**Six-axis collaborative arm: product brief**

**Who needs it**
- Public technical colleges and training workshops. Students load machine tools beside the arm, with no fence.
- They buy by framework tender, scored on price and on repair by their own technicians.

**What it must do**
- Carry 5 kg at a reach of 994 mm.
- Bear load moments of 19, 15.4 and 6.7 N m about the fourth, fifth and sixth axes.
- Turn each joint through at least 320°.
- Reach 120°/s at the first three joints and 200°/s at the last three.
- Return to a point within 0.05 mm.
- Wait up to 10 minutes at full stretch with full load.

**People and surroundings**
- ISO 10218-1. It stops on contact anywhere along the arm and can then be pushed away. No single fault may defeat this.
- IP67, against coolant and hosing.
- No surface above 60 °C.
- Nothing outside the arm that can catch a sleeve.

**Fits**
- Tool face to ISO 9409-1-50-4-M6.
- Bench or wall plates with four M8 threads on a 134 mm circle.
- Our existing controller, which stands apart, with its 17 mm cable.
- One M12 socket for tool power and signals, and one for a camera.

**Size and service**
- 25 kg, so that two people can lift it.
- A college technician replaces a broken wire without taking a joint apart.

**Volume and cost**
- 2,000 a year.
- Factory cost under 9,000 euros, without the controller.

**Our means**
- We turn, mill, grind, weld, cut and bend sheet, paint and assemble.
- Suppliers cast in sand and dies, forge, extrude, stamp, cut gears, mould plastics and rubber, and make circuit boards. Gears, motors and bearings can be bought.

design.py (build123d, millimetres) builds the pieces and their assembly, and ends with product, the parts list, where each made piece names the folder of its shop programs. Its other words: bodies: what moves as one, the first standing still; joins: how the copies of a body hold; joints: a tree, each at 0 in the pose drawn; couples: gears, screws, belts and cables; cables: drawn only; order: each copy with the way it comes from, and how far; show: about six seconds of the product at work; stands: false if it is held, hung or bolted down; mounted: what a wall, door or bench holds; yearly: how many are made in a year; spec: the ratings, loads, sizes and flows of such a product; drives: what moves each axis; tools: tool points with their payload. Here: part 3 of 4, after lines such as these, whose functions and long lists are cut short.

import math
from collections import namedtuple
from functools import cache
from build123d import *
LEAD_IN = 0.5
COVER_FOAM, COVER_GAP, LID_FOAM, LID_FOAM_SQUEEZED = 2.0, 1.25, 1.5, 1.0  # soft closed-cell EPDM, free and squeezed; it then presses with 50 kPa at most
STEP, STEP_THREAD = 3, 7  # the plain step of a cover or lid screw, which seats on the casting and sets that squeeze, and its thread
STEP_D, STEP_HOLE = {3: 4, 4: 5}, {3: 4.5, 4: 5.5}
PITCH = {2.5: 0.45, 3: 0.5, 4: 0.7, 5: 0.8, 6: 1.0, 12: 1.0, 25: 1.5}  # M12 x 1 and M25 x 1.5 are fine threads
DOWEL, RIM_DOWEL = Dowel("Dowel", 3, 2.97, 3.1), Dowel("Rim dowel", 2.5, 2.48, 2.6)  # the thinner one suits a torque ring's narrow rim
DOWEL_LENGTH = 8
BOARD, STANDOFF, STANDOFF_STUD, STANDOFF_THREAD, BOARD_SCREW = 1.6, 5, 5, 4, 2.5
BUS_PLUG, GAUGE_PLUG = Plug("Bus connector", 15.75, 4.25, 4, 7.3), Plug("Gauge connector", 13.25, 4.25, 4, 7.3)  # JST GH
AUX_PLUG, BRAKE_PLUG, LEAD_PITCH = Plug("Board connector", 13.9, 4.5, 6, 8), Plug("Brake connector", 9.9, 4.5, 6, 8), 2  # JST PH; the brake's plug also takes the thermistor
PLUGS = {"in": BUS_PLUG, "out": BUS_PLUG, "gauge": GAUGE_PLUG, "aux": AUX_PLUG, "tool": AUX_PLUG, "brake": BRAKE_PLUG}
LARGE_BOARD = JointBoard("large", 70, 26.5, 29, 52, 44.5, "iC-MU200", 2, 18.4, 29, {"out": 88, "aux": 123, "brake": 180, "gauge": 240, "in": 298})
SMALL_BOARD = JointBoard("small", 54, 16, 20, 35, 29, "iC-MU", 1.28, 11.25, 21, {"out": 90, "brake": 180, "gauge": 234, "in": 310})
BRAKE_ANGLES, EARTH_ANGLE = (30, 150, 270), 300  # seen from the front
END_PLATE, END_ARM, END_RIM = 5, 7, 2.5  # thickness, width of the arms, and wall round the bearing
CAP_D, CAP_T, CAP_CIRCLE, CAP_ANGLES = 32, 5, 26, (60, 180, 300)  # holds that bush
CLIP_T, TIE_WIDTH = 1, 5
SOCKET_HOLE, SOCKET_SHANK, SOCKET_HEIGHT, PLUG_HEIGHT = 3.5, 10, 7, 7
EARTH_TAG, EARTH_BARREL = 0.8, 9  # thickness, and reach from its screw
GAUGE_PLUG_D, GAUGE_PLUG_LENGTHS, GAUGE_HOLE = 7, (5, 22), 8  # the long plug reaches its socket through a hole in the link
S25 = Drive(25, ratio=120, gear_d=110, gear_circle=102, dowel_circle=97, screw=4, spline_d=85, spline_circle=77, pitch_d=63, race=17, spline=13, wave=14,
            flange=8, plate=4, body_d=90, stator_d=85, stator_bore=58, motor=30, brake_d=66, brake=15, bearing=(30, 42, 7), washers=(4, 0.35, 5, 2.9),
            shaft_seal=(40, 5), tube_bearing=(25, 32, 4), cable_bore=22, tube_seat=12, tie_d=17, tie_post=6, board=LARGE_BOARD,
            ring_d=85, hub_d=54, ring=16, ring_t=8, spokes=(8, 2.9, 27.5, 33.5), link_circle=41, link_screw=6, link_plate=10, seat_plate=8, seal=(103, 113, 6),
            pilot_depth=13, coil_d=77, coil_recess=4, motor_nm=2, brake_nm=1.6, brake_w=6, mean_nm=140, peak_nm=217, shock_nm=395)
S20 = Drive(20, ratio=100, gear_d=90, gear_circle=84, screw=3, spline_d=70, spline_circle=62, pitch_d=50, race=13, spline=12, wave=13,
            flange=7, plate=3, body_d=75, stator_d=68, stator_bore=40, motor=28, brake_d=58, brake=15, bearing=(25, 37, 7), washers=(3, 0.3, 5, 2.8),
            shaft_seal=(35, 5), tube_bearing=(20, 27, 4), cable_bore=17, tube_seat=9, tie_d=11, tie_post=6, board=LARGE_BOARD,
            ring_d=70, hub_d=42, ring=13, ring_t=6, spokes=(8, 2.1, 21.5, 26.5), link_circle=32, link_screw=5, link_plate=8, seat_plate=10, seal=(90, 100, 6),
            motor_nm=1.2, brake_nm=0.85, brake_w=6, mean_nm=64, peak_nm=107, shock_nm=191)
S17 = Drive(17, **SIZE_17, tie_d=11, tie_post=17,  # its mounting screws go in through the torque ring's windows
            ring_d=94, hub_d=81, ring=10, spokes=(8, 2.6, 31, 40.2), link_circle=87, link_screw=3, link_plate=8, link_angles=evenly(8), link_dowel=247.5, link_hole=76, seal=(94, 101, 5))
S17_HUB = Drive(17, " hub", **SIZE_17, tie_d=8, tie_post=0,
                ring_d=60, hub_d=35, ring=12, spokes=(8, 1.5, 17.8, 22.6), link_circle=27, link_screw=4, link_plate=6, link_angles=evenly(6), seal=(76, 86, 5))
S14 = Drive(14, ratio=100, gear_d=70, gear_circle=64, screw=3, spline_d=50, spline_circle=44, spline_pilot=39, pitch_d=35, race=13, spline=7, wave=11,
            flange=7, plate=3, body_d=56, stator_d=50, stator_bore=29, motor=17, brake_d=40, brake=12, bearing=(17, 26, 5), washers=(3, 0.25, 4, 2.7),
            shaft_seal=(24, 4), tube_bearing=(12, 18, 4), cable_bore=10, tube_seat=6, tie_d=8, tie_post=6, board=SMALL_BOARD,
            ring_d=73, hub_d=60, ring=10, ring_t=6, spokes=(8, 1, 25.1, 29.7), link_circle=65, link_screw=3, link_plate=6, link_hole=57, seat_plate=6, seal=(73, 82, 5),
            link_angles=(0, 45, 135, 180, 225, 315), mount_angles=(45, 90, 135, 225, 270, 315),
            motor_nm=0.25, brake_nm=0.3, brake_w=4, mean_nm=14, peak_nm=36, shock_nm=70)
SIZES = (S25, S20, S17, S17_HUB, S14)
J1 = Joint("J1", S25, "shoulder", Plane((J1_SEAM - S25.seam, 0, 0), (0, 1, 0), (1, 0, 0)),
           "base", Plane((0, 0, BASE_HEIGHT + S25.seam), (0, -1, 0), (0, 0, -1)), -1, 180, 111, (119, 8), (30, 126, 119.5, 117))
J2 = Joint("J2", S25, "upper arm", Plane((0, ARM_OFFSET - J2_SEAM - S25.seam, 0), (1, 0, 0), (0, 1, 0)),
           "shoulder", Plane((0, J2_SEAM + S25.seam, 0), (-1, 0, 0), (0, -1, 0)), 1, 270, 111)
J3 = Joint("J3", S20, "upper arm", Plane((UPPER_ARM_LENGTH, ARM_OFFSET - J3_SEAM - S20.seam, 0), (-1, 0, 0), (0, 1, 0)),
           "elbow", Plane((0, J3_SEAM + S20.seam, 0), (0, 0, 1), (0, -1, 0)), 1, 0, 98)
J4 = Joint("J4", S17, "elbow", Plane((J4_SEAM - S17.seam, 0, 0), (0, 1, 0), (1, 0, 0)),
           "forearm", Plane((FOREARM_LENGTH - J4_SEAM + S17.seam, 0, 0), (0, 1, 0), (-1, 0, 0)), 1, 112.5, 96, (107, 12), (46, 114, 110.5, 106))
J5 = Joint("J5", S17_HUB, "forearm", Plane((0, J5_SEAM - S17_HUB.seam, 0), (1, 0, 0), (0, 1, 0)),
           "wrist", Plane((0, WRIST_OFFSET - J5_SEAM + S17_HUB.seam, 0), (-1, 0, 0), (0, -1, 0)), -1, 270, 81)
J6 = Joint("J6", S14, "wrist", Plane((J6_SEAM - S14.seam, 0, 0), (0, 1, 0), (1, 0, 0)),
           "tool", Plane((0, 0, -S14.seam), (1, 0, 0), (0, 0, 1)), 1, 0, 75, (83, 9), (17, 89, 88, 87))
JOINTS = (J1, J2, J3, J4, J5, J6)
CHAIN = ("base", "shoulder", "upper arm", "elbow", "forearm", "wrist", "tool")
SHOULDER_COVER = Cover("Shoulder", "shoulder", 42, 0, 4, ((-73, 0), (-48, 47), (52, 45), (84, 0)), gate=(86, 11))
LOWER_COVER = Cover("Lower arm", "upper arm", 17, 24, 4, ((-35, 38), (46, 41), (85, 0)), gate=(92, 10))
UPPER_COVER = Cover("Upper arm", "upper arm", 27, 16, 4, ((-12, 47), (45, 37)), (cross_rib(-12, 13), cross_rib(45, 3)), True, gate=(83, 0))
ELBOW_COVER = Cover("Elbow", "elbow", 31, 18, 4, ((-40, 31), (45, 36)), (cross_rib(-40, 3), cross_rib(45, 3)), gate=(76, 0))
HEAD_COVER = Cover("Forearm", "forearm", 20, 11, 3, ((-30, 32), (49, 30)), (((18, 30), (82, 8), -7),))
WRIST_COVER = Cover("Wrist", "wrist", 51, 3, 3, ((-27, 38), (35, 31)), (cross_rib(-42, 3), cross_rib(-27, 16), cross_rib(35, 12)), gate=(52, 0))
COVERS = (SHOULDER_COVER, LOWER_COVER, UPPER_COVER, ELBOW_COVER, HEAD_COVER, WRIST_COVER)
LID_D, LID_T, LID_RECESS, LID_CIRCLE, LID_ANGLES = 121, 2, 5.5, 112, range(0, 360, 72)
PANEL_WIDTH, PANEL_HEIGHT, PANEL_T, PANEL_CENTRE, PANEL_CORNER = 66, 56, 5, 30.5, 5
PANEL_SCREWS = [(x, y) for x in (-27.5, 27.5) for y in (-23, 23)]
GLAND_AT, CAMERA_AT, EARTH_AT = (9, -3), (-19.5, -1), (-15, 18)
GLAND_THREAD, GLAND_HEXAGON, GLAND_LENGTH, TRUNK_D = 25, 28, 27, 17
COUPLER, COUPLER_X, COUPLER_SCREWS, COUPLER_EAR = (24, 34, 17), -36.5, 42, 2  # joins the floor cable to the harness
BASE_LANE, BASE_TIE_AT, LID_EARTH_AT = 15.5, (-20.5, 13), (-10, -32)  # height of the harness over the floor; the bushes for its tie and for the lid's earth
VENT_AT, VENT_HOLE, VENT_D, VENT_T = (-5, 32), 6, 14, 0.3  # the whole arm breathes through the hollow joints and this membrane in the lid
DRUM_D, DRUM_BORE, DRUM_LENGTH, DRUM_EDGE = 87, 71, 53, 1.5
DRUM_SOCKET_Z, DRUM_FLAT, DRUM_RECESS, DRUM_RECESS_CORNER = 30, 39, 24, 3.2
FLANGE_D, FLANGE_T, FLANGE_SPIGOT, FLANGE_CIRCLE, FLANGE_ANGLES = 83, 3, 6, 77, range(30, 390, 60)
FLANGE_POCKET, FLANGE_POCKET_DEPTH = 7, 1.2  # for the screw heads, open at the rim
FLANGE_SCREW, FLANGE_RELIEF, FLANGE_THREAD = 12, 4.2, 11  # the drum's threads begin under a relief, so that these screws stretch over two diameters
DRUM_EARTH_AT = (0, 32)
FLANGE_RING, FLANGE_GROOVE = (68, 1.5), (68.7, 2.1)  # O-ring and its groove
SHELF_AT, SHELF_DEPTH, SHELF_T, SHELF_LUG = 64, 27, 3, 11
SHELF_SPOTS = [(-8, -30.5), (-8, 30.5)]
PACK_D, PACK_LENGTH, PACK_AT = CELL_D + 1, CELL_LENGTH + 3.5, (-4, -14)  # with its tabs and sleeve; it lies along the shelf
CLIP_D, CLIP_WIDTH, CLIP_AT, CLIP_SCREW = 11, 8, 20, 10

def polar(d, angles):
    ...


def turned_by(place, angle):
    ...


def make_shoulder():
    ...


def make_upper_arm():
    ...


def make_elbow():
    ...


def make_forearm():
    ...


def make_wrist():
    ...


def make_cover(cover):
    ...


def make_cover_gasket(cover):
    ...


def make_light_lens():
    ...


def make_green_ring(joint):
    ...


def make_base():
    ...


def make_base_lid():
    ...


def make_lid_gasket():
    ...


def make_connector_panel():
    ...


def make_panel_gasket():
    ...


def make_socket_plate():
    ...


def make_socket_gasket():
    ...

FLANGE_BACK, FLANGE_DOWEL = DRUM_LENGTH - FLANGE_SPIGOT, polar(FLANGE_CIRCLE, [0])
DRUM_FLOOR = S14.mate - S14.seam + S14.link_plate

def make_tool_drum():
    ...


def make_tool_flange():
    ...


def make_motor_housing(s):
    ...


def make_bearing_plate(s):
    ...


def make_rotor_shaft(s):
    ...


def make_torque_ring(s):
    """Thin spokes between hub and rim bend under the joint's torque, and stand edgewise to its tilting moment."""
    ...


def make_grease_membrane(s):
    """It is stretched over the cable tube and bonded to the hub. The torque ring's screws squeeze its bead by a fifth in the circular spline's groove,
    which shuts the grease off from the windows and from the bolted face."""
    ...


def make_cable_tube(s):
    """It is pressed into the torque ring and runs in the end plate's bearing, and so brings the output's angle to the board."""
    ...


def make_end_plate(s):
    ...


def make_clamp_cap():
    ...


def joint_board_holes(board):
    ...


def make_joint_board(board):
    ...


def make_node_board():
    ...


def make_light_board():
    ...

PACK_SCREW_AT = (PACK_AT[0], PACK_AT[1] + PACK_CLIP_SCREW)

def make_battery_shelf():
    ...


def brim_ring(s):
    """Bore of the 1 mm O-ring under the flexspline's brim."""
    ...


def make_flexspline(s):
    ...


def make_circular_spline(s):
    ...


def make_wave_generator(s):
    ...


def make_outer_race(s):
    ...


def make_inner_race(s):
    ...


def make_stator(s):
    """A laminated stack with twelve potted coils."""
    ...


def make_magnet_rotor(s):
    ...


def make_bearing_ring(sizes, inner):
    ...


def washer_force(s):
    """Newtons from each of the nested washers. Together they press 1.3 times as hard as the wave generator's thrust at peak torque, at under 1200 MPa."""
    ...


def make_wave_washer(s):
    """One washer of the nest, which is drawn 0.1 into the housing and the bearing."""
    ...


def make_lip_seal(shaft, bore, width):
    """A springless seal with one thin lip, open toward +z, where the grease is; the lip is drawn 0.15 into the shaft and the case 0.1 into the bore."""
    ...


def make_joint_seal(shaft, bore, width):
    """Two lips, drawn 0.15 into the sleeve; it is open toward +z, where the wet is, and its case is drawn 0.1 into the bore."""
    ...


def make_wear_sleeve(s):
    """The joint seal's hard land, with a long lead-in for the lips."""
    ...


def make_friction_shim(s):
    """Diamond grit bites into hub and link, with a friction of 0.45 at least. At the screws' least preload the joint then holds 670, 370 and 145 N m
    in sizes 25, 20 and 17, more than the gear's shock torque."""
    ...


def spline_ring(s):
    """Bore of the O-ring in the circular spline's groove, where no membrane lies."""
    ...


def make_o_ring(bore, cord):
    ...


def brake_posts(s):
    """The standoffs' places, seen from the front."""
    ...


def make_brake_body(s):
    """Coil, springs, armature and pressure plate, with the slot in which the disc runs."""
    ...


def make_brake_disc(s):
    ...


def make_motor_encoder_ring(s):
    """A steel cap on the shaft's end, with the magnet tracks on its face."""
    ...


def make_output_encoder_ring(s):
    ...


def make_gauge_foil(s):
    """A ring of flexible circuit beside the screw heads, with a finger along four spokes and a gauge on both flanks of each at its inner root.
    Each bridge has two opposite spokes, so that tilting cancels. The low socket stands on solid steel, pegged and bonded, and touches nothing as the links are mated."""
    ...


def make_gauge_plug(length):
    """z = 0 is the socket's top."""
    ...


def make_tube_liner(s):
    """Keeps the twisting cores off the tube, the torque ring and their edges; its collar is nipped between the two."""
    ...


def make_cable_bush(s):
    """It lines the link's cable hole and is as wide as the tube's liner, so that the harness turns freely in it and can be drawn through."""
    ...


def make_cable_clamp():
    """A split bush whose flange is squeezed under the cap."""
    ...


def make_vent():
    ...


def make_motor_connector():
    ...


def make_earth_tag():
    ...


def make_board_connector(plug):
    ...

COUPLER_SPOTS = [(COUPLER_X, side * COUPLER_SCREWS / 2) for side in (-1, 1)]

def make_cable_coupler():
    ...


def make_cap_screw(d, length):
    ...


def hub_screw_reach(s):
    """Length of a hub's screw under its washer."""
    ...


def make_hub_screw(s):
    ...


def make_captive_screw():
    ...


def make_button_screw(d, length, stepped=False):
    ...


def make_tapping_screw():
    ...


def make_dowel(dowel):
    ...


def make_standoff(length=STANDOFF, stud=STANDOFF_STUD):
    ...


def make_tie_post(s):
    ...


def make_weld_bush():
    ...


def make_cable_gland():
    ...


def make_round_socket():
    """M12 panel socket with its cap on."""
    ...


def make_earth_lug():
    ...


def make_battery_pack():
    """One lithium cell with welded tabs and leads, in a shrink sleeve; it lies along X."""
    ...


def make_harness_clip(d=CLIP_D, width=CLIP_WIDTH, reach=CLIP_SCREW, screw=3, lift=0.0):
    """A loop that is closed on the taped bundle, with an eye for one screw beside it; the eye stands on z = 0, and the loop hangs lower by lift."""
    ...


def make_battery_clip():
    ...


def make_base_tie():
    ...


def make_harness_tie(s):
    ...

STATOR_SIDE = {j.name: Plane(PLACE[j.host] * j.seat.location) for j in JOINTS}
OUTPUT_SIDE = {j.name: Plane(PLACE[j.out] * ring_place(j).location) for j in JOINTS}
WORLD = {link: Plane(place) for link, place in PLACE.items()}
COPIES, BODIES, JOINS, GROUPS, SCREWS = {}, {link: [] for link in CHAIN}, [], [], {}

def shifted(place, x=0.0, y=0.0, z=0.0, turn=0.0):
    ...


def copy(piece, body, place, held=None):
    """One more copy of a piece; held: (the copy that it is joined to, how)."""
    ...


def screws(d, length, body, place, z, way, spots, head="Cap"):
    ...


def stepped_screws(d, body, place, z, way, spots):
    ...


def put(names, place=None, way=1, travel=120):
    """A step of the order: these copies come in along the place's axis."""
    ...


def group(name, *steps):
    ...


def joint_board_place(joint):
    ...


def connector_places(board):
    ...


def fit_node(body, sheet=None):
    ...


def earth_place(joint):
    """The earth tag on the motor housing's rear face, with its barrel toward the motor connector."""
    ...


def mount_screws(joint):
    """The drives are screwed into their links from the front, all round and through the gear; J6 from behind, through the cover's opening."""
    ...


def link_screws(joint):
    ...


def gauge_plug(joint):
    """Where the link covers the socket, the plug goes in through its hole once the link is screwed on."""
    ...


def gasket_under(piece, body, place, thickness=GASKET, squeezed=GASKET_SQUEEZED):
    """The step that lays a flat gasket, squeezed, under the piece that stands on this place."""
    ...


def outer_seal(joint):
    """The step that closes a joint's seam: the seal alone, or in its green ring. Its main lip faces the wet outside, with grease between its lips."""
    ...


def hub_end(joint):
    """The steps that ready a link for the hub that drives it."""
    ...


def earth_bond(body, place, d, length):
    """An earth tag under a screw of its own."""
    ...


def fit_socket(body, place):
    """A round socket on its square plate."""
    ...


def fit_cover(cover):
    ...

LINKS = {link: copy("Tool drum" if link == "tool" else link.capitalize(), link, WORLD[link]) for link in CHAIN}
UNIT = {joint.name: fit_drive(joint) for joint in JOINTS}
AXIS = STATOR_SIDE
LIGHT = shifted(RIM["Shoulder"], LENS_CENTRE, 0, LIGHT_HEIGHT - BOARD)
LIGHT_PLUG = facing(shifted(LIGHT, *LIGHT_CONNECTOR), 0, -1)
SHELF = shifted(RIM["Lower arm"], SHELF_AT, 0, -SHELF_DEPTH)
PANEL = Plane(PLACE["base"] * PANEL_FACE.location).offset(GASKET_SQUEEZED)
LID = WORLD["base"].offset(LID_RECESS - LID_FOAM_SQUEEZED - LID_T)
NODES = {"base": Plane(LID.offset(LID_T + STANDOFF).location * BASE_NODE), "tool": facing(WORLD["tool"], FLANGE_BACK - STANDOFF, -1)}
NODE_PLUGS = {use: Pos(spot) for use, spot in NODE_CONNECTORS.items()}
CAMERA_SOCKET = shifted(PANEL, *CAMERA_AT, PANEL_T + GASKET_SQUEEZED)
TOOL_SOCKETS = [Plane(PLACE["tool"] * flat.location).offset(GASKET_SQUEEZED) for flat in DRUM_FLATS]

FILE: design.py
EARTH = shifted(PANEL, *EARTH_AT, PANEL_T)
DRUM_EARTH, LID_EARTH = shifted(WORLD["tool"], *DRUM_EARTH_AT, DRUM_FLOOR, -90), shifted(LID, *LID_EARTH_AT, LID_T + STANDOFF, 180)
PACK = shifted(SHELF, *PACK_AT, SHELF_T + CLIP_T + PACK_D / 2)
FLANGE, BASE_LID, BATTERY = copy("Tool flange", "tool", WORLD["tool"]), copy("Base lid", "base", LID), copy("Battery pack", "upper arm", PACK)

ORDER = [
    put(LINKS["base"]),
    *hub_end(J1),
    # The shoulder is screwed to J2 while it is still empty, and then gets its own drive.
    put(group("upper arm", put(LINKS["upper arm"]), *(step for j in (J2, J3) for step in (put(UNIT[j.name], AXIS[j.name]), mount_screws(j), outer_seal(j))),
              put(group("shoulder", put(LINKS["shoulder"]), *hub_end(J2)), AXIS["J2"]), link_screws(J2), gauge_plug(J2),
              put(UNIT["J1"], AXIS["J1"]), mount_screws(J1), outer_seal(J1)), AXIS["J1"], -1),
    link_screws(J1),
    gauge_plug(J1),
    put(group("elbow", put(LINKS["elbow"]), *hub_end(J3), outer_seal(J4)), AXIS["J3"]),
    link_screws(J3),
    gauge_plug(J3),
    # The forearm's captive screws are turned into the J4 torque ring beforehand, and give way as the forearm seats on pilot and dowel.
    # Four are driven through the access holes in the elbow's seat with J4 at zero, and the other four after half a turn with its brake released.
    put(group("J4 drive with screws", put(UNIT["J4"]), link_screws(J4)), AXIS["J4"], 1, 140),
    mount_screws(J4),
    gauge_plug(J4),
    put(group("forearm", put(LINKS["forearm"]), put(UNIT["J5"], AXIS["J5"]), mount_screws(J5), outer_seal(J5)), AXIS["J4"]),
    put(group("wrist", put(LINKS["wrist"]), *hub_end(J5), outer_seal(J6)), AXIS["J5"]),
    link_screws(J5),
    gauge_plug(J5),
    put(UNIT["J6"], AXIS["J6"]),
    mount_screws(J6),
    # The flange's dowel is pressed in while the drum stands on the bench, so that no force goes through the gear.
    put(group("tool drum", put(LINKS["tool"]),
              put(copy("Dowel", "tool", shifted(WORLD["tool"], *FLANGE_DOWEL[0], DRUM_LENGTH + FLANGE_T - DOWEL_LENGTH), (LINKS["tool"], "press")), AXIS["J6"])), AXIS["J6"]),
    link_screws(J6),
    gauge_plug(J6),
    # The harness is drawn in now, through bores that are all open. It is then gripped at mid-travel: in the drum by this bush, and under each cover and on the lid by a tie.
    put(copy("Cable clamp 14", "tool", WORLD["tool"]), AXIS["J6"]),
    put(copy("Clamp cap", "tool", WORLD["tool"]), AXIS["J6"]),
    put(screws(BOARD_SCREW, 8, "tool", WORLD["tool"], CAP_T, 1, polar(CAP_CIRCLE, CAP_ANGLES)), AXIS["J6"]),
    *earth_bond("tool", DRUM_EARTH, 3, 6),
    *(step for place in TOOL_SOCKETS for step in fit_socket("tool", place)),
    put(group("tool flange", put(FLANGE), put(copy("Flange O-ring", "tool", WORLD["tool"].offset(DRUM_LENGTH - FLANGE_SPIGOT / 2)), AXIS["J6"], -1),
              *fit_node("tool")), AXIS["J6"]),
    put(screws(3, FLANGE_SCREW, "tool", WORLD["tool"], DRUM_LENGTH + FLANGE_T - FLANGE_POCKET_DEPTH, 1, polar(FLANGE_CIRCLE, FLANGE_ANGLES), "Button"), AXIS["J6"]),
    put(copy("Battery shelf", "upper arm", SHELF), SHELF),
    put(screws(3, 10, "upper arm", SHELF, SHELF_T, 1, SHELF_SPOTS), SHELF),
    put(copy("Harness clip", "upper arm", shifted(SHELF, 0, CLIP_AT, SHELF_T, 180)), SHELF),
    put(screws(3, 8, "upper arm", SHELF, SHELF_T + 2 * CLIP_T, 1, [(0, CLIP_AT - CLIP_SCREW)], "Button"), SHELF),
    put(group("battery", put(BATTERY), put(copy("Battery clip", "upper arm", shifted(SHELF, *PACK_AT, SHELF_T), (BATTERY, "clamp"))) | {"from": list(SHELF.x_dir), "travel": 40}), SHELF),
    put(screws(3, 8, "upper arm", SHELF, SHELF_T + 2 * CLIP_T, 1, [PACK_SCREW_AT], "Button"), SHELF),
    put(copy("Lid gasket", "base", LID.offset(LID_T - (LID_FOAM - LID_FOAM_SQUEEZED) / 2)), LID, -1),
    put(group("base lid", put(BASE_LID),
              put([copy("Weld bush", "base", shifted(LID, x, y, LID_T), (BASE_LID, "weld")) for x, y in (*COUPLER_SPOTS, BASE_TIE_AT, LID_EARTH_AT)], LID),
              *fit_node("base", BASE_LID), put(copy("Vent", "base", shifted(LID, *VENT_AT, LID_T), (BASE_LID, "glue")), LID),
              put(copy("Cable coupler", "base", LID.offset(LID_T + STANDOFF)), LID), put(copy("Base tie", "base", shifted(LID, BASE_TIE_AT[0], 0, LID_T + STANDOFF)), LID),
              put(screws(BOARD_SCREW, 5, "base", LID, LID_T + STANDOFF + COUPLER_EAR, 1, [*COUPLER_SPOTS, BASE_TIE_AT]), LID),
              *earth_bond("base", LID_EARTH, BOARD_SCREW, 4)), LID, -1),
    put(stepped_screws(3, "base", LID, 0, -1, polar(LID_CIRCLE, LID_ANGLES)), LID, -1),
    gasket_under("Panel gasket", "base", PANEL),
    put(group("connector panel", put(copy("Connector panel", "base", PANEL)), put(copy("Cable gland", "base", shifted(PANEL, *GLAND_AT, PANEL_T)), PANEL),
              *fit_socket("base", CAMERA_SOCKET), put(copy("Earth lug", "base", EARTH), PANEL), put(screws(4, 6, "base", EARTH, 0.8, 1, [(0, 0)]), PANEL)), PANEL),
    put(screws(4, 12, "base", PANEL, PANEL_T, 1, PANEL_SCREWS), PANEL),
    *(step for cover in COVERS for step in fit_cover(cover)),
]


def copies(piece, shape):
    return [place * shape for place in COPIES[piece]]


# ================================================================ harness
# The corners of its way from the gland to the drum. Behind each drive it passes a corner on the axis, named for that joint.
def spot(body, place, *xyz):
    return body, place.from_local_coords(xyz)


def on_link(link, *xyz):
    return spot(link, WORLD[link], *xyz)


def behind(joint, x=0.0):
    return spot(joint.host, STATOR_SIDE[joint.name], x, 0, joint.drive.lane)


def past_tie(joint):
    """How far from the axis a cable may turn a square corner beyond the harness tie."""
    return joint_board_holes(joint.drive.board)[0][0] + TIE_WIDTH / 2 + BEND * STRANDS["bus"][0]


CLIP_AXIS = SHELF_T + CLIP_T + CLIP_D / 2
WAY = [
    ("gland", spot("base", PANEL, *GLAND_AT, PANEL_T + 9)), ("", spot("base", PANEL, *GLAND_AT, -14)), ("tunnel", on_link("base", -62, 0, BASE_LANE)),
    ("plug", on_link("base", COUPLER_X - COUPLER[0] / 2, 0, BASE_LANE)), ("socket", on_link("base", COUPLER_X + COUPLER[0] / 2, 0, BASE_LANE)), ("", on_link("base", 0, 0, BASE_LANE)),
    ("J1", behind(J1)), ("", behind(J1, 48)), ("J2", behind(J2)), ("", behind(J2, 33)),
    ("", spot("upper arm", SHELF, -17, CLIP_AT, CLIP_AXIS)), ("", spot("upper arm", SHELF, 14, CLIP_AT, CLIP_AXIS)),
    ("", on_link("upper arm", 150, 0, 0)), ("", on_link("upper arm", 260, 0, 0)), ("", on_link("upper arm", 325, -15, 0)), ("", behind(J3, 52)),
    ("J3", behind(J3)), ("", behind(J4, 41)), ("J4", behind(J4)),
    ("", on_link("forearm", 150, 0, 0)), ("", behind(J5, 46)), ("J5", behind(J5)),
    ("", on_link("wrist", 0, 43, 0)), ("", behind(J6, 25)), ("J6", behind(J6)), ("drum", on_link("tool", 0, 0, 12)),
]
STATION = {name: k for k, (name, _) in enumerate(WAY) if name}
# Each cable's diameter and its place in the bundle.
STRANDS = {"bus": (3, 1.55, 1.55), "tool": (3, -1.55, 1.55), "camera": (3, 1.55, -1.55), "J6": (2.6, -1.55, -1.55), "J5": (2.6, 0, 4), "J4": (2.6, 0, -4),
           "J3": (3, 4.1, 0), "J2": (4, -6, 0), "J1": (4, -4.3, 4.3), "earth": (1.5, -3.2, 0)}
EARTH_COLOUR = "#b5c918 plastic"
COLOURS = {"bus": "grey plastic", "tool": "black plastic", "camera": "green plastic", "earth": EARTH_COLOUR}
LEAD_D, THIN_LEAD_D, BEND = 1.5, 1, 3.25  # a lead; a thermistor's lead; the radius of a bend, in diameters


def strand(name):
    """The way's corners, moved over to one cable's place in the bundle."""
    points = [point for _, (_, point) in WAY]
    offset, out = PANEL.x_dir * STRANDS[name][1] + PANEL.y_dir * STRANDS[name][2], []
    for k, (_, (body, point)) in enumerate(WAY):
        before, after = ((points[i + 1] - points[i]).normalized() for i in (max(k - 1, 0), min(k, len(points) - 2)))
        mitre = (before + after).normalized()
        out.append((body, point + offset - before * (offset.dot(mitre) / before.dot(mitre))))
        offset -= (before + after) * (offset.dot(after) / (1 + before.dot(after)))
    return out


def cable(d, finish, corners):
    """A cable along straight runs, with a bend of over three diameters at each corner."""
    points = [point for _, point in corners]
    runs = [(b - a).normalized() for a, b in zip(points, points[1:])]
    backs = [0, *(BEND * d * math.tan(math.radians(a.get_angle(b)) / 2) for a, b in zip(runs, runs[1:])), 0]
    through = []
    for k, run in enumerate(runs):
        start, end = points[k] + run * backs[k], points[k + 1] - run * backs[k + 1]
        through.append([corners[k][0], list(start), list(run)])
        if (end - start).dot(run) > 1.5 or len(runs) == 1:
            through.append([corners[k + 1][0], list(end), list(run)])
        elif k == len(runs) - 1:
            through[-1] = [corners[-1][0], list(points[-1]), list(run)]
    return {"d": d, "finish": finish, "through": through}


def aside(corners, shift):
    return [(body, point + shift) for body, point in corners]


def lead_pair(finish, corners, across, d=LEAD_D):
    """Plus and minus, side by side at a connector's pitch."""
    return [cable(d, colour, aside(corners, across * side * LEAD_PITCH / 2)) for colour, side in ((finish, 1), ("black plastic", -1))]


def onto(body, place, use, rise):
    """The last two corners of a cable that comes down on a board connector."""
    return [spot(body, place, 0, 0, PLUGS[use].height + rise), spot(body, place, 0, 0, PLUGS[use].height)]


def onto_joint_board(joint, use, rise=None):
    s = joint.drive
    place = Plane(joint_board_place(joint).offset(BOARD).location * connector_places(s.board)[use])
    return onto(joint.host, place, use, rise or max(s.board_back - PLUGS[use].height - s.lane, 10))


def onto_node(body, use, rise):
    return onto(body, Plane(NODES[body].offset(BOARD).location * NODE_PLUGS[use]), use, rise)


def into_socket(body, place, run, x=0):
    return [spot(body, place, x, 0, -5 - run), spot(body, place, x, 0, -5)]


def arrives(joint):
    """How many of the way's corners a cable passes before it turns off to this joint."""
    return STATION[joint.name] + (joint in (J1, J2))


def service_loop(joint, use):
    """The bus leaves the harness tie in a loop, so that the joint's twist stops short of the plug."""
    fixed, corners = STATOR_SIDE[joint.name], onto_joint_board(joint, use)
    points = [fixed.to_local_coords(point) for _, point in (strand("bus")[STATION[joint.name]], corners[0])]
    return [spot(joint.host, fixed, past_tie(joint), p.Y, p.Z) for p in points] + corners


def drive_leads(joint):
    """Motor cable, winding, earth, brake, thermistor and torque sensor."""
    s, fixed, host = joint.drive, STATOR_SIDE[joint.name], joint.host
    way, plug = strand(joint.name)[STATION["socket"]:arrives(joint)], s.rear - SOCKET_HEIGHT - PLUG_HEIGHT
    way = way[:-1] + [on_link("wrist", -12, 38, -8)] if joint is J6 else way
    cables = [cable(STRANDS[joint.name][0], "orange plastic", way + [spot(host, fixed, s.socket_r + 0.7, 0, z) for z in (s.lane, plug)]),
              cable(2, "red plastic", [spot(host, fixed, s.socket_r - 1, 0, z) for z in (s.stator_back, s.rear + SOCKET_SHANK)])]
    corner = s.earth_r * math.tan(math.radians(180 - EARTH_ANGLE / 2))
    cables.append(cable(LEAD_D, EARTH_COLOUR, [*(spot(host, earth_place(joint), x, 0, 1.5) for x in (EARTH_BARREL, corner)), spot(host, fixed, s.socket_r + 0.7, -5.5, s.rear - 1.5)]))
    side, clear = turned_by(fixed, -s.board.connectors["brake"]), max(s.board.d / 2 + 4.5, s.brake_d / 2 + 5, s.board.connector_r + 10)
    coil = [spot(host, side, s.brake_d / 2, 0, s.brake_back + 4), spot(host, side, clear, 0, s.brake_back + 4)]
    turn = [spot(host, side, clear, 0, s.board_back - BRAKE_PLUG.height - 5), *onto_joint_board(joint, "brake", 5)]
    cables += lead_pair("yellow plastic", aside(coil + turn, side.y_dir * LEAD_PITCH), side.y_dir)
    heat = [spot(host, side, s.socket_r, 0, z) for z in (s.stator_back, s.rear - 4)]
    cables += lead_pair("white plastic", heat + aside([spot(host, side, clear, 0, s.brake_back), *turn], side.y_dir * -LEAD_PITCH), side.y_dir * THIN_LEAD_D / LEAD_PITCH, THIN_LEAD_D)
    gauge = [spot(joint.out, OUTPUT_SIDE[joint.name], s.gauge_r, 0, s.gauge_top + z) for z in (0, 5)]
    reader = next((j for j in JOINTS if j.host == joint.out), None)
    detour = {"forearm": [on_link("forearm", 150, 0, -8), on_link("forearm", 44, -33, -8)], "wrist": [on_link("wrist", -16, 30, 20)]}.get(joint.out, [])
    return cables + [cable(LEAD_D, "blue plastic", gauge + detour + (onto_joint_board(reader, "gauge", 8) if reader else onto_node(joint.out, "gauge", 5)))]


def harness():
    bus, socket = strand("bus"), STATION["socket"]
    cables = [cable(d, COLOURS.get(name, "orange plastic"), strand(name)[:socket]) for name, (d, *_) in STRANDS.items() if name != "camera"]
    source, start = [], socket
    for joint in JOINTS:
        plug = service_loop(joint, "in") if joint in (J1, J2) else onto_joint_board(joint, "in")
        cables += [cable(3, COLOURS["bus"], source + bus[start:arrives(joint)] + plug), *drive_leads(joint)]
        source, start = (onto_joint_board(joint, "out") if joint in (J1, J2) else service_loop(joint, "out"))[::-1], arrives(joint) + (joint is J2)
    branch = [on_link("base", COUPLER_X + COUPLER[0] / 2, -13, BASE_LANE), on_link("base", -12, -13, BASE_LANE), on_link("base", 10, -13, BASE_LANE + 6)]
    return cables + [
        cable(3, COLOURS["bus"], source + bus[start:] + onto_node("tool", "in", 10)),
        cable(2, COLOURS["bus"], branch + onto_node("base", "in", 7)),
        cable(3, COLOURS["tool"], strand("tool")[socket:] + [on_link("tool", 0, 0, DRUM_SOCKET_Z), into_socket("tool", TOOL_SOCKETS[0], 0)[1]]),
        cable(3, COLOURS["camera"], into_socket("base", CAMERA_SOCKET, 10)[::-1] + strand("camera")[STATION["tunnel"]:socket]),
        cable(3, COLOURS["camera"], strand("camera")[socket:] + [on_link("tool", -3, 0, DRUM_SOCKET_Z), into_socket("tool", TOOL_SOCKETS[1], 0)[1]]),
        cable(LEAD_D, "grey plastic", onto_node("tool", "tool", 12)[::-1] + [on_link("tool", 18, 0, 20), *into_socket("tool", TOOL_SOCKETS[0], 10, -3)]),
        *lead_pair("white plastic", onto_joint_board(J1, "aux", 12)[::-1] + onto("shoulder", LIGHT_PLUG, "aux", 12), LIGHT.y_dir),
        *lead_pair("red plastic", [spot("upper arm", PACK, -PACK_LENGTH / 2 - x, y, z) for x, y, z in ((0, -3, 3), (5.5, -3, 3), (5.5, -3, 22))]
                   + onto_joint_board(J2, "aux", 24), SHELF.y_dir),
        cable(LEAD_D, EARTH_COLOUR, strand("earth")[socket:] + [spot("tool", DRUM_EARTH, x, 0, 1.5) for x in (EARTH_BARREL + 9, EARTH_BARREL)]),
        cable(LEAD_D, EARTH_COLOUR, [*(spot("base", LID_EARTH, x, 0, 1.5) for x in (EARTH_BARREL, LID_EARTH_AT[0] - COUPLER_X - 8)), on_link("base", COUPLER_X + 8, -COUPLER[1] / 2, BASE_LANE)]),
        cable(TRUNK_D, "black rubber", [spot("base", PANEL, *GLAND_AT, PANEL_T + z) for z in (9, GLAND_LENGTH + 18)]),
        cable(3, EARTH_COLOUR, [spot("base", EARTH, 7.5, 0, z) for z in (11, 28)]),
    ]


if __name__ == "__main__":
    assembly = Compound(children=[
        *copies("Base", make_base()),  # Base
        *copies("Shoulder", make_shoulder()),  # Shoulder
        *copies("Upper arm", make_upper_arm()),  # Upper arm
        *copies("Elbow", make_elbow()),  # Elbow
        *copies("Forearm", make_forearm()),  # Forearm
        *copies("Wrist", make_wrist()),  # Wrist
        *copies("Tool drum", make_tool_drum()),  # Tool drum
        *copies("Tool flange", make_tool_flange()),  # Tool flange
        *copies("Shoulder cover", make_cover(SHOULDER_COVER)),  # Shoulder cover
        *copies("Shoulder gasket", make_cover_gasket(SHOULDER_COVER)),  # Shoulder gasket
        *copies("Lower arm cover", make_cover(LOWER_COVER)),  # Lower arm cover
        *copies("Lower arm gasket", make_cover_gasket(LOWER_COVER)),  # Lower arm gasket
        *copies("Upper arm cover", make_cover(UPPER_COVER)),  # Upper arm cover
        *copies("Upper arm gasket", make_cover_gasket(UPPER_COVER)),  # Upper arm gasket
        *copies("Elbow cover", make_cover(ELBOW_COVER)),  # Elbow cover
        *copies("Elbow gasket", make_cover_gasket(ELBOW_COVER)),  # Elbow gasket
        *copies("Forearm cover", make_cover(HEAD_COVER)),  # Forearm cover
        *copies("Forearm gasket", make_cover_gasket(HEAD_COVER)),  # Forearm gasket
        *copies("Wrist cover", make_cover(WRIST_COVER)),  # Wrist cover
        *copies("Wrist gasket", make_cover_gasket(WRIST_COVER)),  # Wrist gasket
        *copies("J1 green ring", make_green_ring(J1)),  # J1 green ring
        *copies("J4 green ring", make_green_ring(J4)),  # J4 green ring
        *copies("J6 green ring", make_green_ring(J6)),  # J6 green ring
        *copies("Light lens", make_light_lens()),  # Light lens
        *copies("Light board", make_light_board()),  # Light board
        *copies("Node board", make_node_board()),  # Node board
        *copies("Base lid", make_base_lid()),  # Base lid
        *copies("Lid gasket", make_lid_gasket()),  # Lid gasket
        *copies("Connector panel", make_connector_panel()),  # Connector panel
        *copies("Panel gasket", make_panel_gasket()),  # Panel gasket
        *copies("Socket plate", make_socket_plate()),  # Socket plate
        *copies("Socket gasket", make_socket_gasket()),  # Socket gasket
        *copies("Battery shelf", make_battery_shelf()),  # Battery shelf
        *copies("Joint board large", make_joint_board(LARGE_BOARD)),  # Joint board large
        *copies("Joint board small", make_joint_board(SMALL_BOARD)),  # Joint board small

        *copies("Motor housing 25", make_motor_housing(S25)),  # Motor housing 25
        *copies("Bearing plate 25", make_bearing_plate(S25)),  # Bearing plate 25
        *copies("Rotor shaft 25", make_rotor_shaft(S25)),  # Rotor shaft 25
        *copies("Torque ring 25", make_torque_ring(S25)),  # Torque ring 25
        *copies("Cable tube 25", make_cable_tube(S25)),  # Cable tube 25
        *copies("End plate 25", make_end_plate(S25)),  # End plate 25
        *copies("Grease membrane 25", make_grease_membrane(S25)),  # Grease membrane 25
        *copies("Flexspline 25", make_flexspline(S25)),  # Flexspline 25
        *copies("Outer race 25", make_outer_race(S25)),  # Outer race 25
        *copies("Inner race 25", make_inner_race(S25)),  # Inner race 25
        *copies("Circular spline 25", make_circular_spline(S25)),  # Circular spline 25
        *copies("Wave generator 25", make_wave_generator(S25)),  # Wave generator 25
        *copies("Stator 25", make_stator(S25)),  # Stator 25
        *copies("Magnet rotor 25", make_magnet_rotor(S25)),  # Magnet rotor 25
        *copies("Brake 25", make_brake_body(S25)),  # Brake 25
        *copies("Brake disc 25", make_brake_disc(S25)),  # Brake disc 25
        *copies("Wave washer 25", make_wave_washer(S25)),  # Wave washer 25
        *copies("Motor encoder ring 25", make_motor_encoder_ring(S25)),  # Motor encoder ring 25
        *copies("Output encoder ring 25", make_output_encoder_ring(S25)),  # Output encoder ring 25
        *copies("Gauge foil 25", make_gauge_foil(S25)),  # Gauge foil 25
        *copies("Tube liner 25", make_tube_liner(S25)),  # Tube liner 25
        *copies("Harness tie 25", make_harness_tie(S25)),  # Harness tie 25
        *copies("Bearing inner ring 25", make_bearing_ring(S25.bearing, True)),  # Bearing inner ring 25
        *copies("Bearing outer ring 25", make_bearing_ring(S25.bearing, False)),  # Bearing outer ring 25
        *copies("Tube bearing inner ring 25", make_bearing_ring(S25.tube_bearing, True)),  # Tube bearing inner ring 25
        *copies("Tube bearing outer ring 25", make_bearing_ring(S25.tube_bearing, False)),  # Tube bearing outer ring 25
        *copies("Shaft seal 25", make_lip_seal(S25.journal, *S25.shaft_seal)),  # Shaft seal 25
        *copies("Tube seal 25", make_lip_seal(S25.tube_d, S25.tube_d + 8, 3)),  # Tube seal 25
        *copies("Joint seal 25", make_joint_seal(*S25.seal)),  # Joint seal 25
        *copies("Wear sleeve 25", make_wear_sleeve(S25)),  # Wear sleeve 25
        *copies("Friction shim 25", make_friction_shim(S25)),  # Friction shim 25
        *copies("Cable bush 25", make_cable_bush(S25)),  # Cable bush 25
        *copies("Gear O-ring 25", make_o_ring(brim_ring(S25), 1)),  # Gear O-ring 25
        *copies("Motor housing 20", make_motor_housing(S20)),  # Motor housing 20
        *copies("Bearing plate 20", make_bearing_plate(S20)),  # Bearing plate 20
        *copies("Rotor shaft 20", make_rotor_shaft(S20)),  # Rotor shaft 20
        *copies("Torque ring 20", make_torque_ring(S20)),  # Torque ring 20
        *copies("Cable tube 20", make_cable_tube(S20)),  # Cable tube 20
        *copies("End plate 20", make_end_plate(S20)),  # End plate 20
        *copies("Grease membrane 20", make_grease_membrane(S20)),  # Grease membrane 20
        *copies("Flexspline 20", make_flexspline(S20)),  # Flexspline 20
        *copies("Outer race 20", make_outer_race(S20)),  # Outer race 20
        *copies("Inner race 20", make_inner_race(S20)),  # Inner race 20
        *copies("Circular spline 20", make_circular_spline(S20)),  # Circular spline 20
        *copies("Wave generator 20", make_wave_generator(S20)),  # Wave generator 20
        *copies("Stator 20", make_stator(S20)),  # Stator 20
        *copies("Magnet rotor 20", make_magnet_rotor(S20)),  # Magnet rotor 20
        *copies("Brake 20", make_brake_body(S20)),  # Brake 20
        *copies("Brake disc 20", make_brake_disc(S20)),  # Brake disc 20
        *copies("Wave washer 20", make_wave_washer(S20)),  # Wave washer 20
        *copies("Motor encoder ring 20", make_motor_encoder_ring(S20)),  # Motor encoder ring 20
        *copies("Output encoder ring 20", make_output_encoder_ring(S20)),  # Output encoder ring 20
        *copies("Gauge foil 20", make_gauge_foil(S20)),  # Gauge foil 20
        *copies("Tube liner 20", make_tube_liner(S20)),  # Tube liner 20
        *copies("Harness tie 20", make_harness_tie(S20)),  # Harness tie 20
        *copies("Bearing inner ring 20", make_bearing_ring(S20.bearing, True)),  # Bearing inner ring 20
        *copies("Bearing outer ring 20", make_bearing_ring(S20.bearing, False)),  # Bearing outer ring 20
        *copies("Tube bearing inner ring 20", make_bearing_ring(S20.tube_bearing, True)),  # Tube bearing inner ring 20
        *copies("Tube bearing outer ring 20", make_bearing_ring(S20.tube_bearing, False)),  # Tube bearing outer ring 20
        *copies("Shaft seal 20", make_lip_seal(S20.journal, *S20.shaft_seal)),  # Shaft seal 20
        *copies("Tube seal 20", make_lip_seal(S20.tube_d, S20.tube_d + 8, 3)),  # Tube seal 20
        *copies("Joint seal 20", make_joint_seal(*S20.seal)),  # Joint seal 20
        *copies("Wear sleeve 20", make_wear_sleeve(S20)),  # Wear sleeve 20
        *copies("Friction shim 20", make_friction_shim(S20)),  # Friction shim 20
        *copies("Cable bush 20", make_cable_bush(S20)),  # Cable bush 20
        *copies("Gear O-ring 20", make_o_ring(brim_ring(S20), 1)),  # Gear O-ring 20
        *copies("Motor housing 17", make_motor_housing(S17)),  # Motor housing 17
        *copies("Bearing plate 17", make_bearing_plate(S17)),  # Bearing plate 17
        *copies("Rotor shaft 17", make_rotor_shaft(S17)),  # Rotor shaft 17
        *copies("Torque ring 17", make_torque_ring(S17)),  # Torque ring 17
        *copies("Cable tube 17", make_cable_tube(S17)),  # Cable tube 17
        *copies("End plate 17", make_end_plate(S17)),  # End plate 17
        *copies("Flexspline 17", make_flexspline(S17)),  # Flexspline 17
        *copies("Outer race 17", make_outer_race(S17)),  # Outer race 17
        *copies("Inner race 17", make_inner_race(S17)),  # Inner race 17
        *copies("Circular spline 17", make_circular_spline(S17)),  # Circular spline 17
        *copies("Wave generator 17", make_wave_generator(S17)),  # Wave generator 17
        *copies("Stator 17", make_stator(S17)),  # Stator 17
        *copies("Magnet rotor 17", make_magnet_rotor(S17)),  # Magnet rotor 17
        *copies("Brake 17", make_brake_body(S17)),  # Brake 17
        *copies("Brake disc 17", make_brake_disc(S17)),  # Brake disc 17
        *copies("Wave washer 17", make_wave_washer(S17)),  # Wave washer 17
        *copies("Motor encoder ring 17", make_motor_encoder_ring(S17)),  # Motor encoder ring 17
        *copies("Output encoder ring 17", make_output_encoder_ring(S17)),  # Output encoder ring 17
        *copies("Gauge foil 17", make_gauge_foil(S17)),  # Gauge foil 17
        *copies("Tube liner 17", make_tube_liner(S17)),  # Tube liner 17
        *copies("Harness tie 17", make_harness_tie(S17)),  # Harness tie 17
        *copies("Bearing inner ring 17", make_bearing_ring(S17.bearing, True)),  # Bearing inner ring 17
        *copies("Bearing outer ring 17", make_bearing_ring(S17.bearing, False)),  # Bearing outer ring 17
        *copies("Tube bearing inner ring 17", make_bearing_ring(S17.tube_bearing, True)),  # Tube bearing inner ring 17
        *copies("Tube bearing outer ring 17", make_bearing_ring(S17.tube_bearing, False)),  # Tube bearing outer ring 17
        *copies("Shaft seal 17", make_lip_seal(S17.journal, *S17.shaft_seal)),  # Shaft seal 17
        *copies("Tube seal 17", make_lip_seal(S17.tube_d, S17.tube_d + 8, 3)),  # Tube seal 17
        *copies("Joint seal 17", make_joint_seal(*S17.seal)),  # Joint seal 17
        *copies("Wear sleeve 17", make_wear_sleeve(S17)),  # Wear sleeve 17
        *copies("Spline O-ring 17", make_o_ring(spline_ring(S17), S17.SPLINE_CORD)),  # Spline O-ring 17
        *copies("Pilot O-ring 17", make_o_ring(S17.mating_d - 2, 1)),  # Pilot O-ring 17
        *copies("Gear O-ring 17", make_o_ring(brim_ring(S17), 1)),  # Gear O-ring 17
        *copies("Torque ring 17 hub", make_torque_ring(S17_HUB)),  # Torque ring 17 hub
        *copies("Grease membrane 17 hub", make_grease_membrane(S17_HUB)),  # Grease membrane 17 hub
        *copies("Gauge foil 17 hub", make_gauge_foil(S17_HUB)),  # Gauge foil 17 hub
        *copies("Tube liner 17 hub", make_tube_liner(S17_HUB)),  # Tube liner 17 hub
        *copies("Harness tie 17 hub", make_harness_tie(S17_HUB)),  # Harness tie 17 hub
        *copies("Joint seal 17 hub", make_joint_seal(*S17_HUB.seal)),  # Joint seal 17 hub
        *copies("Wear sleeve 17 hub", make_wear_sleeve(S17_HUB)),  # Wear sleeve 17 hub
        *copies("Friction shim 17 hub", make_friction_shim(S17_HUB)),  # Friction shim 17 hub
        *copies("Cable bush 17 hub", make_cable_bush(S17_HUB)),  # Cable bush 17 hub
        *copies("Motor housing 14", make_motor_housing(S14)),  # Motor housing 14
        *copies("Bearing plate 14", make_bearing_plate(S14)),  # Bearing plate 14
        *copies("Rotor shaft 14", make_rotor_shaft(S14)),  # Rotor shaft 14
        *copies("Torque ring 14", make_torque_ring(S14)),  # Torque ring 14
        *copies("Cable tube 14", make_cable_tube(S14)),  # Cable tube 14
        *copies("End plate 14", make_end_plate(S14)),  # End plate 14
        *copies("Flexspline 14", make_flexspline(S14)),  # Flexspline 14
        *copies("Outer race 14", make_outer_race(S14)),  # Outer race 14
        *copies("Inner race 14", make_inner_race(S14)),  # Inner race 14
        *copies("Circular spline 14", make_circular_spline(S14)),  # Circular spline 14
        *copies("Wave generator 14", make_wave_generator(S14)),  # Wave generator 14
        *copies("Stator 14", make_stator(S14)),  # Stator 14
        *copies("Magnet rotor 14", make_magnet_rotor(S14)),  # Magnet rotor 14
        *copies("Brake 14", make_brake_body(S14)),  # Brake 14
        *copies("Brake disc 14", make_brake_disc(S14)),  # Brake disc 14
        *copies("Wave washer 14", make_wave_washer(S14)),  # Wave washer 14
        *copies("Motor encoder ring 14", make_motor_encoder_ring(S14)),  # Motor encoder ring 14
        *copies("Output encoder ring 14", make_output_encoder_ring(S14)),  # Output encoder ring 14
        *copies("Gauge foil 14", make_gauge_foil(S14)),  # Gauge foil 14
        *copies("Cable clamp 14", make_cable_clamp()),  # Cable clamp 14
        *copies("Tube liner 14", make_tube_liner(S14)),  # Tube liner 14
        *copies("Harness tie 14", make_harness_tie(S14)),  # Harness tie 14
        *copies("Bearing inner ring 14", make_bearing_ring(S14.bearing, True)),  # Bearing inner ring 14
        *copies("Bearing outer ring 14", make_bearing_ring(S14.bearing, False)),  # Bearing outer ring 14
        *copies("Tube bearing inner ring 14", make_bearing_ring(S14.tube_bearing, True)),  # Tube bearing inner ring 14
        *copies("Tube bearing outer ring 14", make_bearing_ring(S14.tube_bearing, False)),  # Tube bearing outer ring 14
        *copies("Shaft seal 14", make_lip_seal(S14.journal, *S14.shaft_seal)),  # Shaft seal 14
        *copies("Tube seal 14", make_lip_seal(S14.tube_d, S14.tube_d + 8, 3)),  # Tube seal 14
        *copies("Joint seal 14", make_joint_seal(*S14.seal)),  # Joint seal 14
        *copies("Wear sleeve 14", make_wear_sleeve(S14)),  # Wear sleeve 14
        *copies("Spline O-ring 14", make_o_ring(spline_ring(S14), S14.SPLINE_CORD)),  # Spline O-ring 14
        *copies("Pilot O-ring 14", make_o_ring(S14.mating_d - 2, 1)),  # Pilot O-ring 14
        *copies("Gear O-ring 14", make_o_ring(brim_ring(S14), 1)),  # Gear O-ring 14
        *copies("Clamp cap", make_clamp_cap()),  # Clamp cap
        *copies("Motor connector", make_motor_connector()),  # Motor connector
        *copies("Earth tag", make_earth_tag()),  # Earth tag
        *copies("Standoff", make_standoff()),  # Standoff
        *copies("Tie post 6", make_tie_post(S25)),  # Tie post 6
        *copies("Tie post 17", make_tie_post(S17)),  # Tie post 17
        *copies("Weld bush", make_weld_bush()),  # Weld bush
        *copies("Dowel", make_dowel(DOWEL)),  # Dowel
        *copies("Rim dowel", make_dowel(RIM_DOWEL)),  # Rim dowel
        *copies("Cable gland", make_cable_gland()),  # Cable gland
        *copies("Cable coupler", make_cable_coupler()),  # Cable coupler
        *copies("Round socket", make_round_socket()),  # Round socket
        *copies("Earth lug", make_earth_lug()),  # Earth lug
        *copies("Battery pack", make_battery_pack()),  # Battery pack
        *copies("Battery clip", make_battery_clip()),  # Battery clip
        *copies("Base tie", make_base_tie()),  # Base tie
        *copies("Vent", make_vent()),  # Vent
        *copies("Harness clip", make_harness_clip()),  # Harness clip
        *copies("Tapping screw", make_tapping_screw()),  # Tapping screw
        *copies("Bus connector", make_board_connector(BUS_PLUG)),  # Bus connector
        *copies("Gauge connector", make_board_connector(GAUGE_PLUG)),  # Gauge connector
        *copies("Board connector", make_board_connector(AUX_PLUG)),  # Board connector
        *copies("Brake connector", make_board_connector(BRAKE_PLUG)),  # Brake connector
        *copies("Gauge plug 5", make_gauge_plug(S14.plug_length)),  # Gauge plug 5
        *copies("Gauge plug 22", make_gauge_plug(S25.plug_length)),  # Gauge plug 22
        *copies("Flange O-ring", make_o_ring(*FLANGE_RING)),  # Flange O-ring
        *copies("Button screw M2.5x8", make_button_screw(2.5, 8)),  # Button screw M2.5x8
        *copies("Button screw M3x8", make_button_screw(3, 8)),  # Button screw M3x8
        *copies("Button screw M3x12", make_button_screw(3, FLANGE_SCREW)),  # Button screw M3x12
        *copies("Stepped screw M3", make_button_screw(3, STEP + STEP_THREAD, True)),  # Stepped screw M3
        *copies("Stepped screw M4", make_button_screw(4, STEP + STEP_THREAD, True)),  # Stepped screw M4
        *copies("Hub screw M4", make_hub_screw(S17_HUB)),  # Hub screw M4
        *copies("Hub screw M5", make_hub_screw(S20)),  # Hub screw M5
        *copies("Hub screw M6", make_hub_screw(S25)),  # Hub screw M6
        *copies("Captive screw", make_captive_screw()),  # Captive screw
        *copies("Cap screw M2.5x4", make_cap_screw(2.5, 4)),  # Cap screw M2.5x4
        *copies("Cap screw M2.5x5", make_cap_screw(2.5, 5)),  # Cap screw M2.5x5
        *copies("Cap screw M2.5x8", make_cap_screw(2.5, 8)),  # Cap screw M2.5x8
        *copies("Cap screw M2.5x10", make_cap_screw(2.5, 10)),  # Cap screw M2.5x10
        *copies("Cap screw M2.5x16", make_cap_screw(2.5, 16)),  # Cap screw M2.5x16
        *copies("Cap screw M2.5x20", make_cap_screw(2.5, 20)),  # Cap screw M2.5x20
        *copies("Cap screw M3x6", make_cap_screw(3, 6)),  # Cap screw M3x6
        *copies("Cap screw M3x10", make_cap_screw(3, 10)),  # Cap screw M3x10
        *copies("Cap screw M3x12", make_cap_screw(3, 12)),  # Cap screw M3x12
        *copies("Cap screw M3x25", make_cap_screw(3, 25)),  # Cap screw M3x25
        *copies("Cap screw M3x35", make_cap_screw(3, 35)),  # Cap screw M3x35
        *copies("Cap screw M4x6", make_cap_screw(4, 6)),  # Cap screw M4x6
        *copies("Cap screw M4x12", make_cap_screw(4, 12)),  # Cap screw M4x12
        *copies("Cap screw M4x16", make_cap_screw(4, 16)),  # Cap screw M4x16
        *copies("Cap screw M4x30", make_cap_screw(4, 30)),  # Cap screw M4x30
        *copies("Cap screw M4x40", make_cap_screw(4, 40)),  # Cap screw M4x40
    ])

WHITE, GREEN, BLACK = "#f1f1ef paint", "#3fb335 paint", "#1b1c1e paint"


def made(name, material, finish, **more):
    return {name: {"folder": name.lower().replace(" ", "_"), "material": material, "finish": finish, **more}}


def bought(name, what, material, finish, grams, **more):
    return {name: {"bought": what, "material": material, "finish": finish, "grams": grams, **more}}


def tapped(d, spots, z0, z1, male=False):
    return [{"male": male, "d": d, "pitch": PITCH[d], "from": [x, y, z0], "to": [x, y, z1]} for x, y in spots]


# Estimated grams: flexspline, outer race, inner race, circular spline, wave generator, stator, rotor, brake, brake disc
GRAMS = {25: (115, 440, 310, 240, 205, 660, 205, 290, 40), 20: (75, 235, 195, 170, 135, 520, 79, 225, 30),
         17: (60, 200, 135, 95, 80, 285, 43, 135, 22), 14: (48, 165, 105, 45, 47, 150, 18, 78, 15)}
BEARINGS = {25: {"bought": "ball bearing 6806-2RS 30 x 42 x 7", "material": "bearing steel 100Cr6", "finish": "steel", "grams": 12},
            20: {"bought": "BEARING 6805"}, 17: {"bought": "BEARING 6804"}, 14: {"bought": "BEARING 6803"}}
TUBE_BEARINGS = {25: (6705, 3.5), 20: (6704, 3), 17: (6702, 1.8), 14: (6701, 1.5)}  # number, and the grams of each ring


def drive_pieces(s):
    n, name, grams, (number, ring_grams) = s.size, s.name, GRAMS[s.size], TUBE_BEARINGS[s.size]
    # The gear has its catalogue's diameters, holes and torques; its lengths and hollow hub, and the sizes of motor, brake, encoder rings, washers,
    # sleeves and thin seals, are those of units that their makers fit to a joint
    gear = f"strain wave reducer SHG-{n}-{s.ratio}-2SO, hat type with sealed crossed roller bearing"
    motor = f"frameless servo motor {s.stator_d} x {s.motor}, potted, 200 V, {s.motor_nm} N m, with a doubly insulated 10 kohm thermistor in the winding"
    brake = f"spring-applied brake {s.brake_d} x {s.brake}, 24 V {s.brake_w} W, held open at 14 V, {s.brake_nm} N m"
    tube_bearing = "ball bearing {}-ZZ {} x {} x {}".format(number, *s.tube_bearing)
    encoder = f"absolute magnetic encoder ring {{}} x {{}}, two nonius tracks on a steel back, 32 pole pairs with poles of {s.board.pole} for the {s.board.sensor}"
    seal = f"low-friction radial shaft seal {{}} x {{}} x {{}}, no spring, PTFE-faced lip, {s.LIP_LOAD} N/mm"
    count, strip, waves, free = s.washers
    washer = f"wave washer for bore {s.bearing_d}, strip {strip}, {waves} waves, {washer_force(s)} N each when a nest of {count} is pressed from {free} to {s.SPRING_ROOM}"
    return {
        **made(name("Motor housing"), "aluminium 6061-T6", "aluminium"),
        **made(name("Bearing plate"), "aluminium 6061-T6", "aluminium"),
        **made(name("Rotor shaft"), "alloy steel 42CrMo4", "steel"),
        **made(name("Torque ring"), "alloy steel 42CrMo4", "nickel"),
        **made(name("Cable tube"), "alloy steel 42CrMo4", "steel"),
        **made(name("End plate"), "aluminium 5052-H32", "aluminium"),
        **bought(name("Flexspline"), gear, "alloy steel 42CrMo4", "steel", grams[0]),
        **bought(name("Outer race"), gear, "bearing steel 100Cr6", "steel", grams[1]),
        **bought(name("Inner race"), gear, "bearing steel 100Cr6", "steel", grams[2]),
        **bought(name("Circular spline"), gear, "ductile iron", "blackened steel", grams[3],
                 threads=tapped(s.screw, polar(s.spline_circle, s.spline_angles), s.spline_face, s.spline_face - s.spline)),
        **bought(name("Wave generator"), gear, "bearing steel 100Cr6", "steel", grams[4]),
        **bought(name("Stator"), motor, "copper", "copper", grams[5]),
        **bought(name("Magnet rotor"), motor, "steel C45", "blackened steel", grams[6]),
        **bought(name("Brake"), brake, "steel C45", "zinc steel", grams[7], threads=tapped(BOARD_SCREW, brake_posts(s), s.brake_back, s.brake_back + STANDOFF_STUD + 1)),
        **bought(name("Brake disc"), brake, "steel C45", "#6b5a45 plastic", grams[8]),
        name("Bearing inner ring"): BEARINGS[n],
        name("Bearing outer ring"): BEARINGS[n],
        **bought(name("Tube bearing inner ring"), tube_bearing, "bearing steel 100Cr6", "steel", ring_grams),
        **bought(name("Tube bearing outer ring"), tube_bearing, "bearing steel 100Cr6", "steel", ring_grams),
        **bought(name("Wave washer"), washer, "spring steel", "blackened steel", round(s.bearing_d * strip / 25, 1), flexible=True),
        **bought(name("Shaft seal"), seal.format(s.journal, *s.shaft_seal), "rubber FKM", "#5a3a28 rubber", 3),
        **bought(name("Tube seal"), seal.format(s.tube_d, s.tube_d + 8, 3), "rubber FKM", "#5a3a28 rubber", 1),
        **bought(name("Joint seal"), "low-drag radial shaft seal with two lips {} x {} x {}".format(*s.seal), "rubber NBR", "black rubber", 9),
        name("Gear O-ring"): {"bought": f"ORING {brim_ring(s)}x1"},
        **bought(name("Motor encoder ring"), encoder.format(s.board.encoder_d, s.end_d), "stainless steel 430", "blackened steel", round(0.4 * s.board.encoder_d)),
        **bought(name("Output encoder ring"), encoder.format(s.board.encoder_d, s.tube_d), "stainless steel 430", "blackened steel", round(0.4 * s.board.encoder_d)),
        **bought(name("Gauge foil"), f"strain gauge foil {2 * s.spokes[2]:g}, two separate 1 kohm bridges, with a keyed 8-pole socket", "PET", "#c8862a plastic", 1.5),
        **bought(name("Tube liner"), f"PTFE sleeve {s.cable_bore} x {s.LINER} with collar", "PTFE", "white plastic", round(s.cable_bore / 6)),
        **bought(name("Harness tie"), f"cable tie with screw eye, closed to {s.tie_d}", "PA6", "black plastic", 0.5),
        **bought(name("Wear sleeve"), f"shaft wear sleeve {s.land_d:g} x {s.seal[0]} x {s.sleeve_length}, hardened to 52 HRC and plunge ground", "stainless steel 420",
                 "stainless steel", round(s.seal[0] * s.sleeve * s.sleeve_length / 41)),
        **(hub_pieces(s) if s.hub_out else {name("Pilot O-ring"): {"bought": f"ORING {s.mating_d - 2}x1"}, name("Spline O-ring"): {"bought": f"ORING {spline_ring(s)}x{s.SPLINE_CORD}"}}),
    }


def hub_pieces(s):
    d, reach = s.link_screw, hub_screw_reach(s)
    return {
        **made(s.name("Grease membrane"), "rubber NBR", "black rubber"),
        **bought(s.name("Friction shim"), f"diamond-coated friction shim {s.hub_d - 2 * LEAD_IN:g} x {s.SHIM}", "spring steel", "nickel", round(s.hub_d**2 / 2100, 1)),
        **bought(s.name("Cable bush"), f"flanged nylon bush for a hole of {s.link_hole}", "PA6", "black plastic", round(s.link_hole * s.link_plate / 140, 1)),
        **bought(f"Hub screw M{d}", f"socket cap screw M{d} x {2 * s.link_plate}, class 12.9, with captive hardened washer", "alloy steel 42CrMo4", "blackened steel",
                 round(d**3 / 28, 1), threads=tapped(d, [(0, 0)], -1, -reach, True)),
    }


def standoff(name, length, stud, material, finish):
    threads = tapped(BOARD_SCREW, [(0, 0)], 0, -stud, True) + tapped(BOARD_SCREW, [(0, 0)], length, length - STANDOFF_THREAD)
    return bought(name, f"hexagon standoff M2.5 x {length}, male and female, stud {stud}", material, finish, round(0.11 * length, 1), threads=threads)


PIECES = {
    # The six castings are heat treated to T6 before they are machined
    **made("Base", "aluminium A356", BLACK),
    **{k: v for link in CHAIN[1:6] for k, v in made(link.capitalize(), "aluminium A356", WHITE).items()},
    **{k: v for c in COVERS for k, v in (made(c.name + " cover", "PC-ABS", "#f1f1ef plastic") | made(c.name + " gasket", "foam", "black rubber")).items()},
    **{k: v for j in (J1, J4, J6) for k, v in made(j.name + " green ring", "aluminium 6061-T6", GREEN).items()},
    **made("Light lens", "PC", "#12f04e plastic"),
    **made("Tool drum", "aluminium 6061-T6", "#1b1c1e anodised aluminium"),
    **made("Tool flange", "aluminium 7075-T6", "#1b1c1e anodised aluminium"),
    **made("Socket plate", "aluminium 5052-H32", "#1b1c1e anodised aluminium"),
    **made("Socket gasket", "rubber NBR", "black rubber"),
    **made("Connector panel", "aluminium 5052-H32", BLACK),
    **made("Panel gasket", "rubber NBR", "black rubber"),
    **made("Base lid", "stainless steel 304", "stainless steel"),
    **made("Lid gasket", "foam", "black rubber"),
    **made("Battery shelf", "galvanised steel DX51D", "zinc steel"),
    **{k: v for name in ("Joint board large", "Joint board small", "Node board", "Light board") for k, v in made(name, "FR4", "#1c6b35 plastic").items()},
    **{k: v for s in SIZES for k, v in drive_pieces(s).items()},
    **made("Clamp cap", "aluminium 6061-T6", "aluminium"),
    # The drives' screws are of class 12.9. Every machine screw, the gland and the sockets go in with a compound that locks and seals the thread
    **{name: {"bought": standard} for name, standard in SCREWS.items()},
    "Tapping screw": {"bought": "TAPPING 2.9x9.5"},
    **{dowel.piece: {"bought": f"ISO2338 {dowel.d}x{DOWEL_LENGTH}"} for dowel in (DOWEL, RIM_DOWEL)},
    "Flange O-ring": {"bought": "ORING {}x{}".format(*FLANGE_RING)},
    **standoff("Standoff", STANDOFF, STANDOFF_STUD, "brass C360", "brass"),
    **{k: v for s in (S25, S17) for k, v in standoff(f"Tie post {s.tie_post}", s.tie_post, END_PLATE + 3, "free-cutting steel 11SMnPb30", "zinc steel").items()},
    **bought("Weld bush", f"tapped stud-welding bush M2.5 x {STANDOFF}", "stainless steel 304", "stainless steel", 0.7,
             threads=tapped(BOARD_SCREW, [(0, 0)], STANDOFF, STANDOFF - STANDOFF_THREAD)),
    **{k: v for d in STEP_D for k, v in bought(f"Stepped screw M{d}", f"button head shoulder screw M{d} x {STEP_THREAD}, shoulder {STEP_D[d]} x {STEP}", "stainless steel 304",
                                               "stainless steel", round(d * d / 10, 1), threads=tapped(d, [(0, 0)], -STEP, -STEP - STEP_THREAD, True)).items()},
    **bought("Bus connector", "JST GH header with keyed, latching plug, 10 poles, 1 A each", "PA6", "#eee8d8 plastic", 0.6),
    **bought("Gauge connector", "JST GH header with keyed, latching plug, 8 poles, 1 A each", "PA6", "#eee8d8 plastic", 0.5),
    **bought("Board connector", "JST PH header with keyed plug, 6 poles, 2 A", "PA6", "#eee8d8 plastic", 0.7),
    **bought("Brake connector", "JST PH header with keyed plug, 4 poles, 2 A", "PA6", "#eee8d8 plastic", 0.5),
    **{k: v for n in GAUGE_PLUG_LENGTHS for k, v in bought(f"Gauge plug {n}", f"keyed 8-pole plug, moulded onto its lead, {n} long", "PA6", "black plastic", round(n / 20, 1)).items()},
    **bought("Motor connector", "feed-through socket with keyed plug, 4 poles, 250 V 7 A", "PBT-GF30 V0", "black plastic", 2),
    **bought("Cable coupler", "modular in-line connector with keyed, latching plugs, 54 poles, 250 V, 7 A each", "PBT-GF30 V0", "black plastic", 22),
    **bought("Earth tag", "crimp ring terminal M3 with toothed eye", "copper", "zinc steel", 0.4),
    **bought("Cable gland", "cable gland M25 x 1.5, IP68", "brass CW617N", "chrome", 62, threads=tapped(GLAND_THREAD, [(0, 0)], 0, -6, True)),
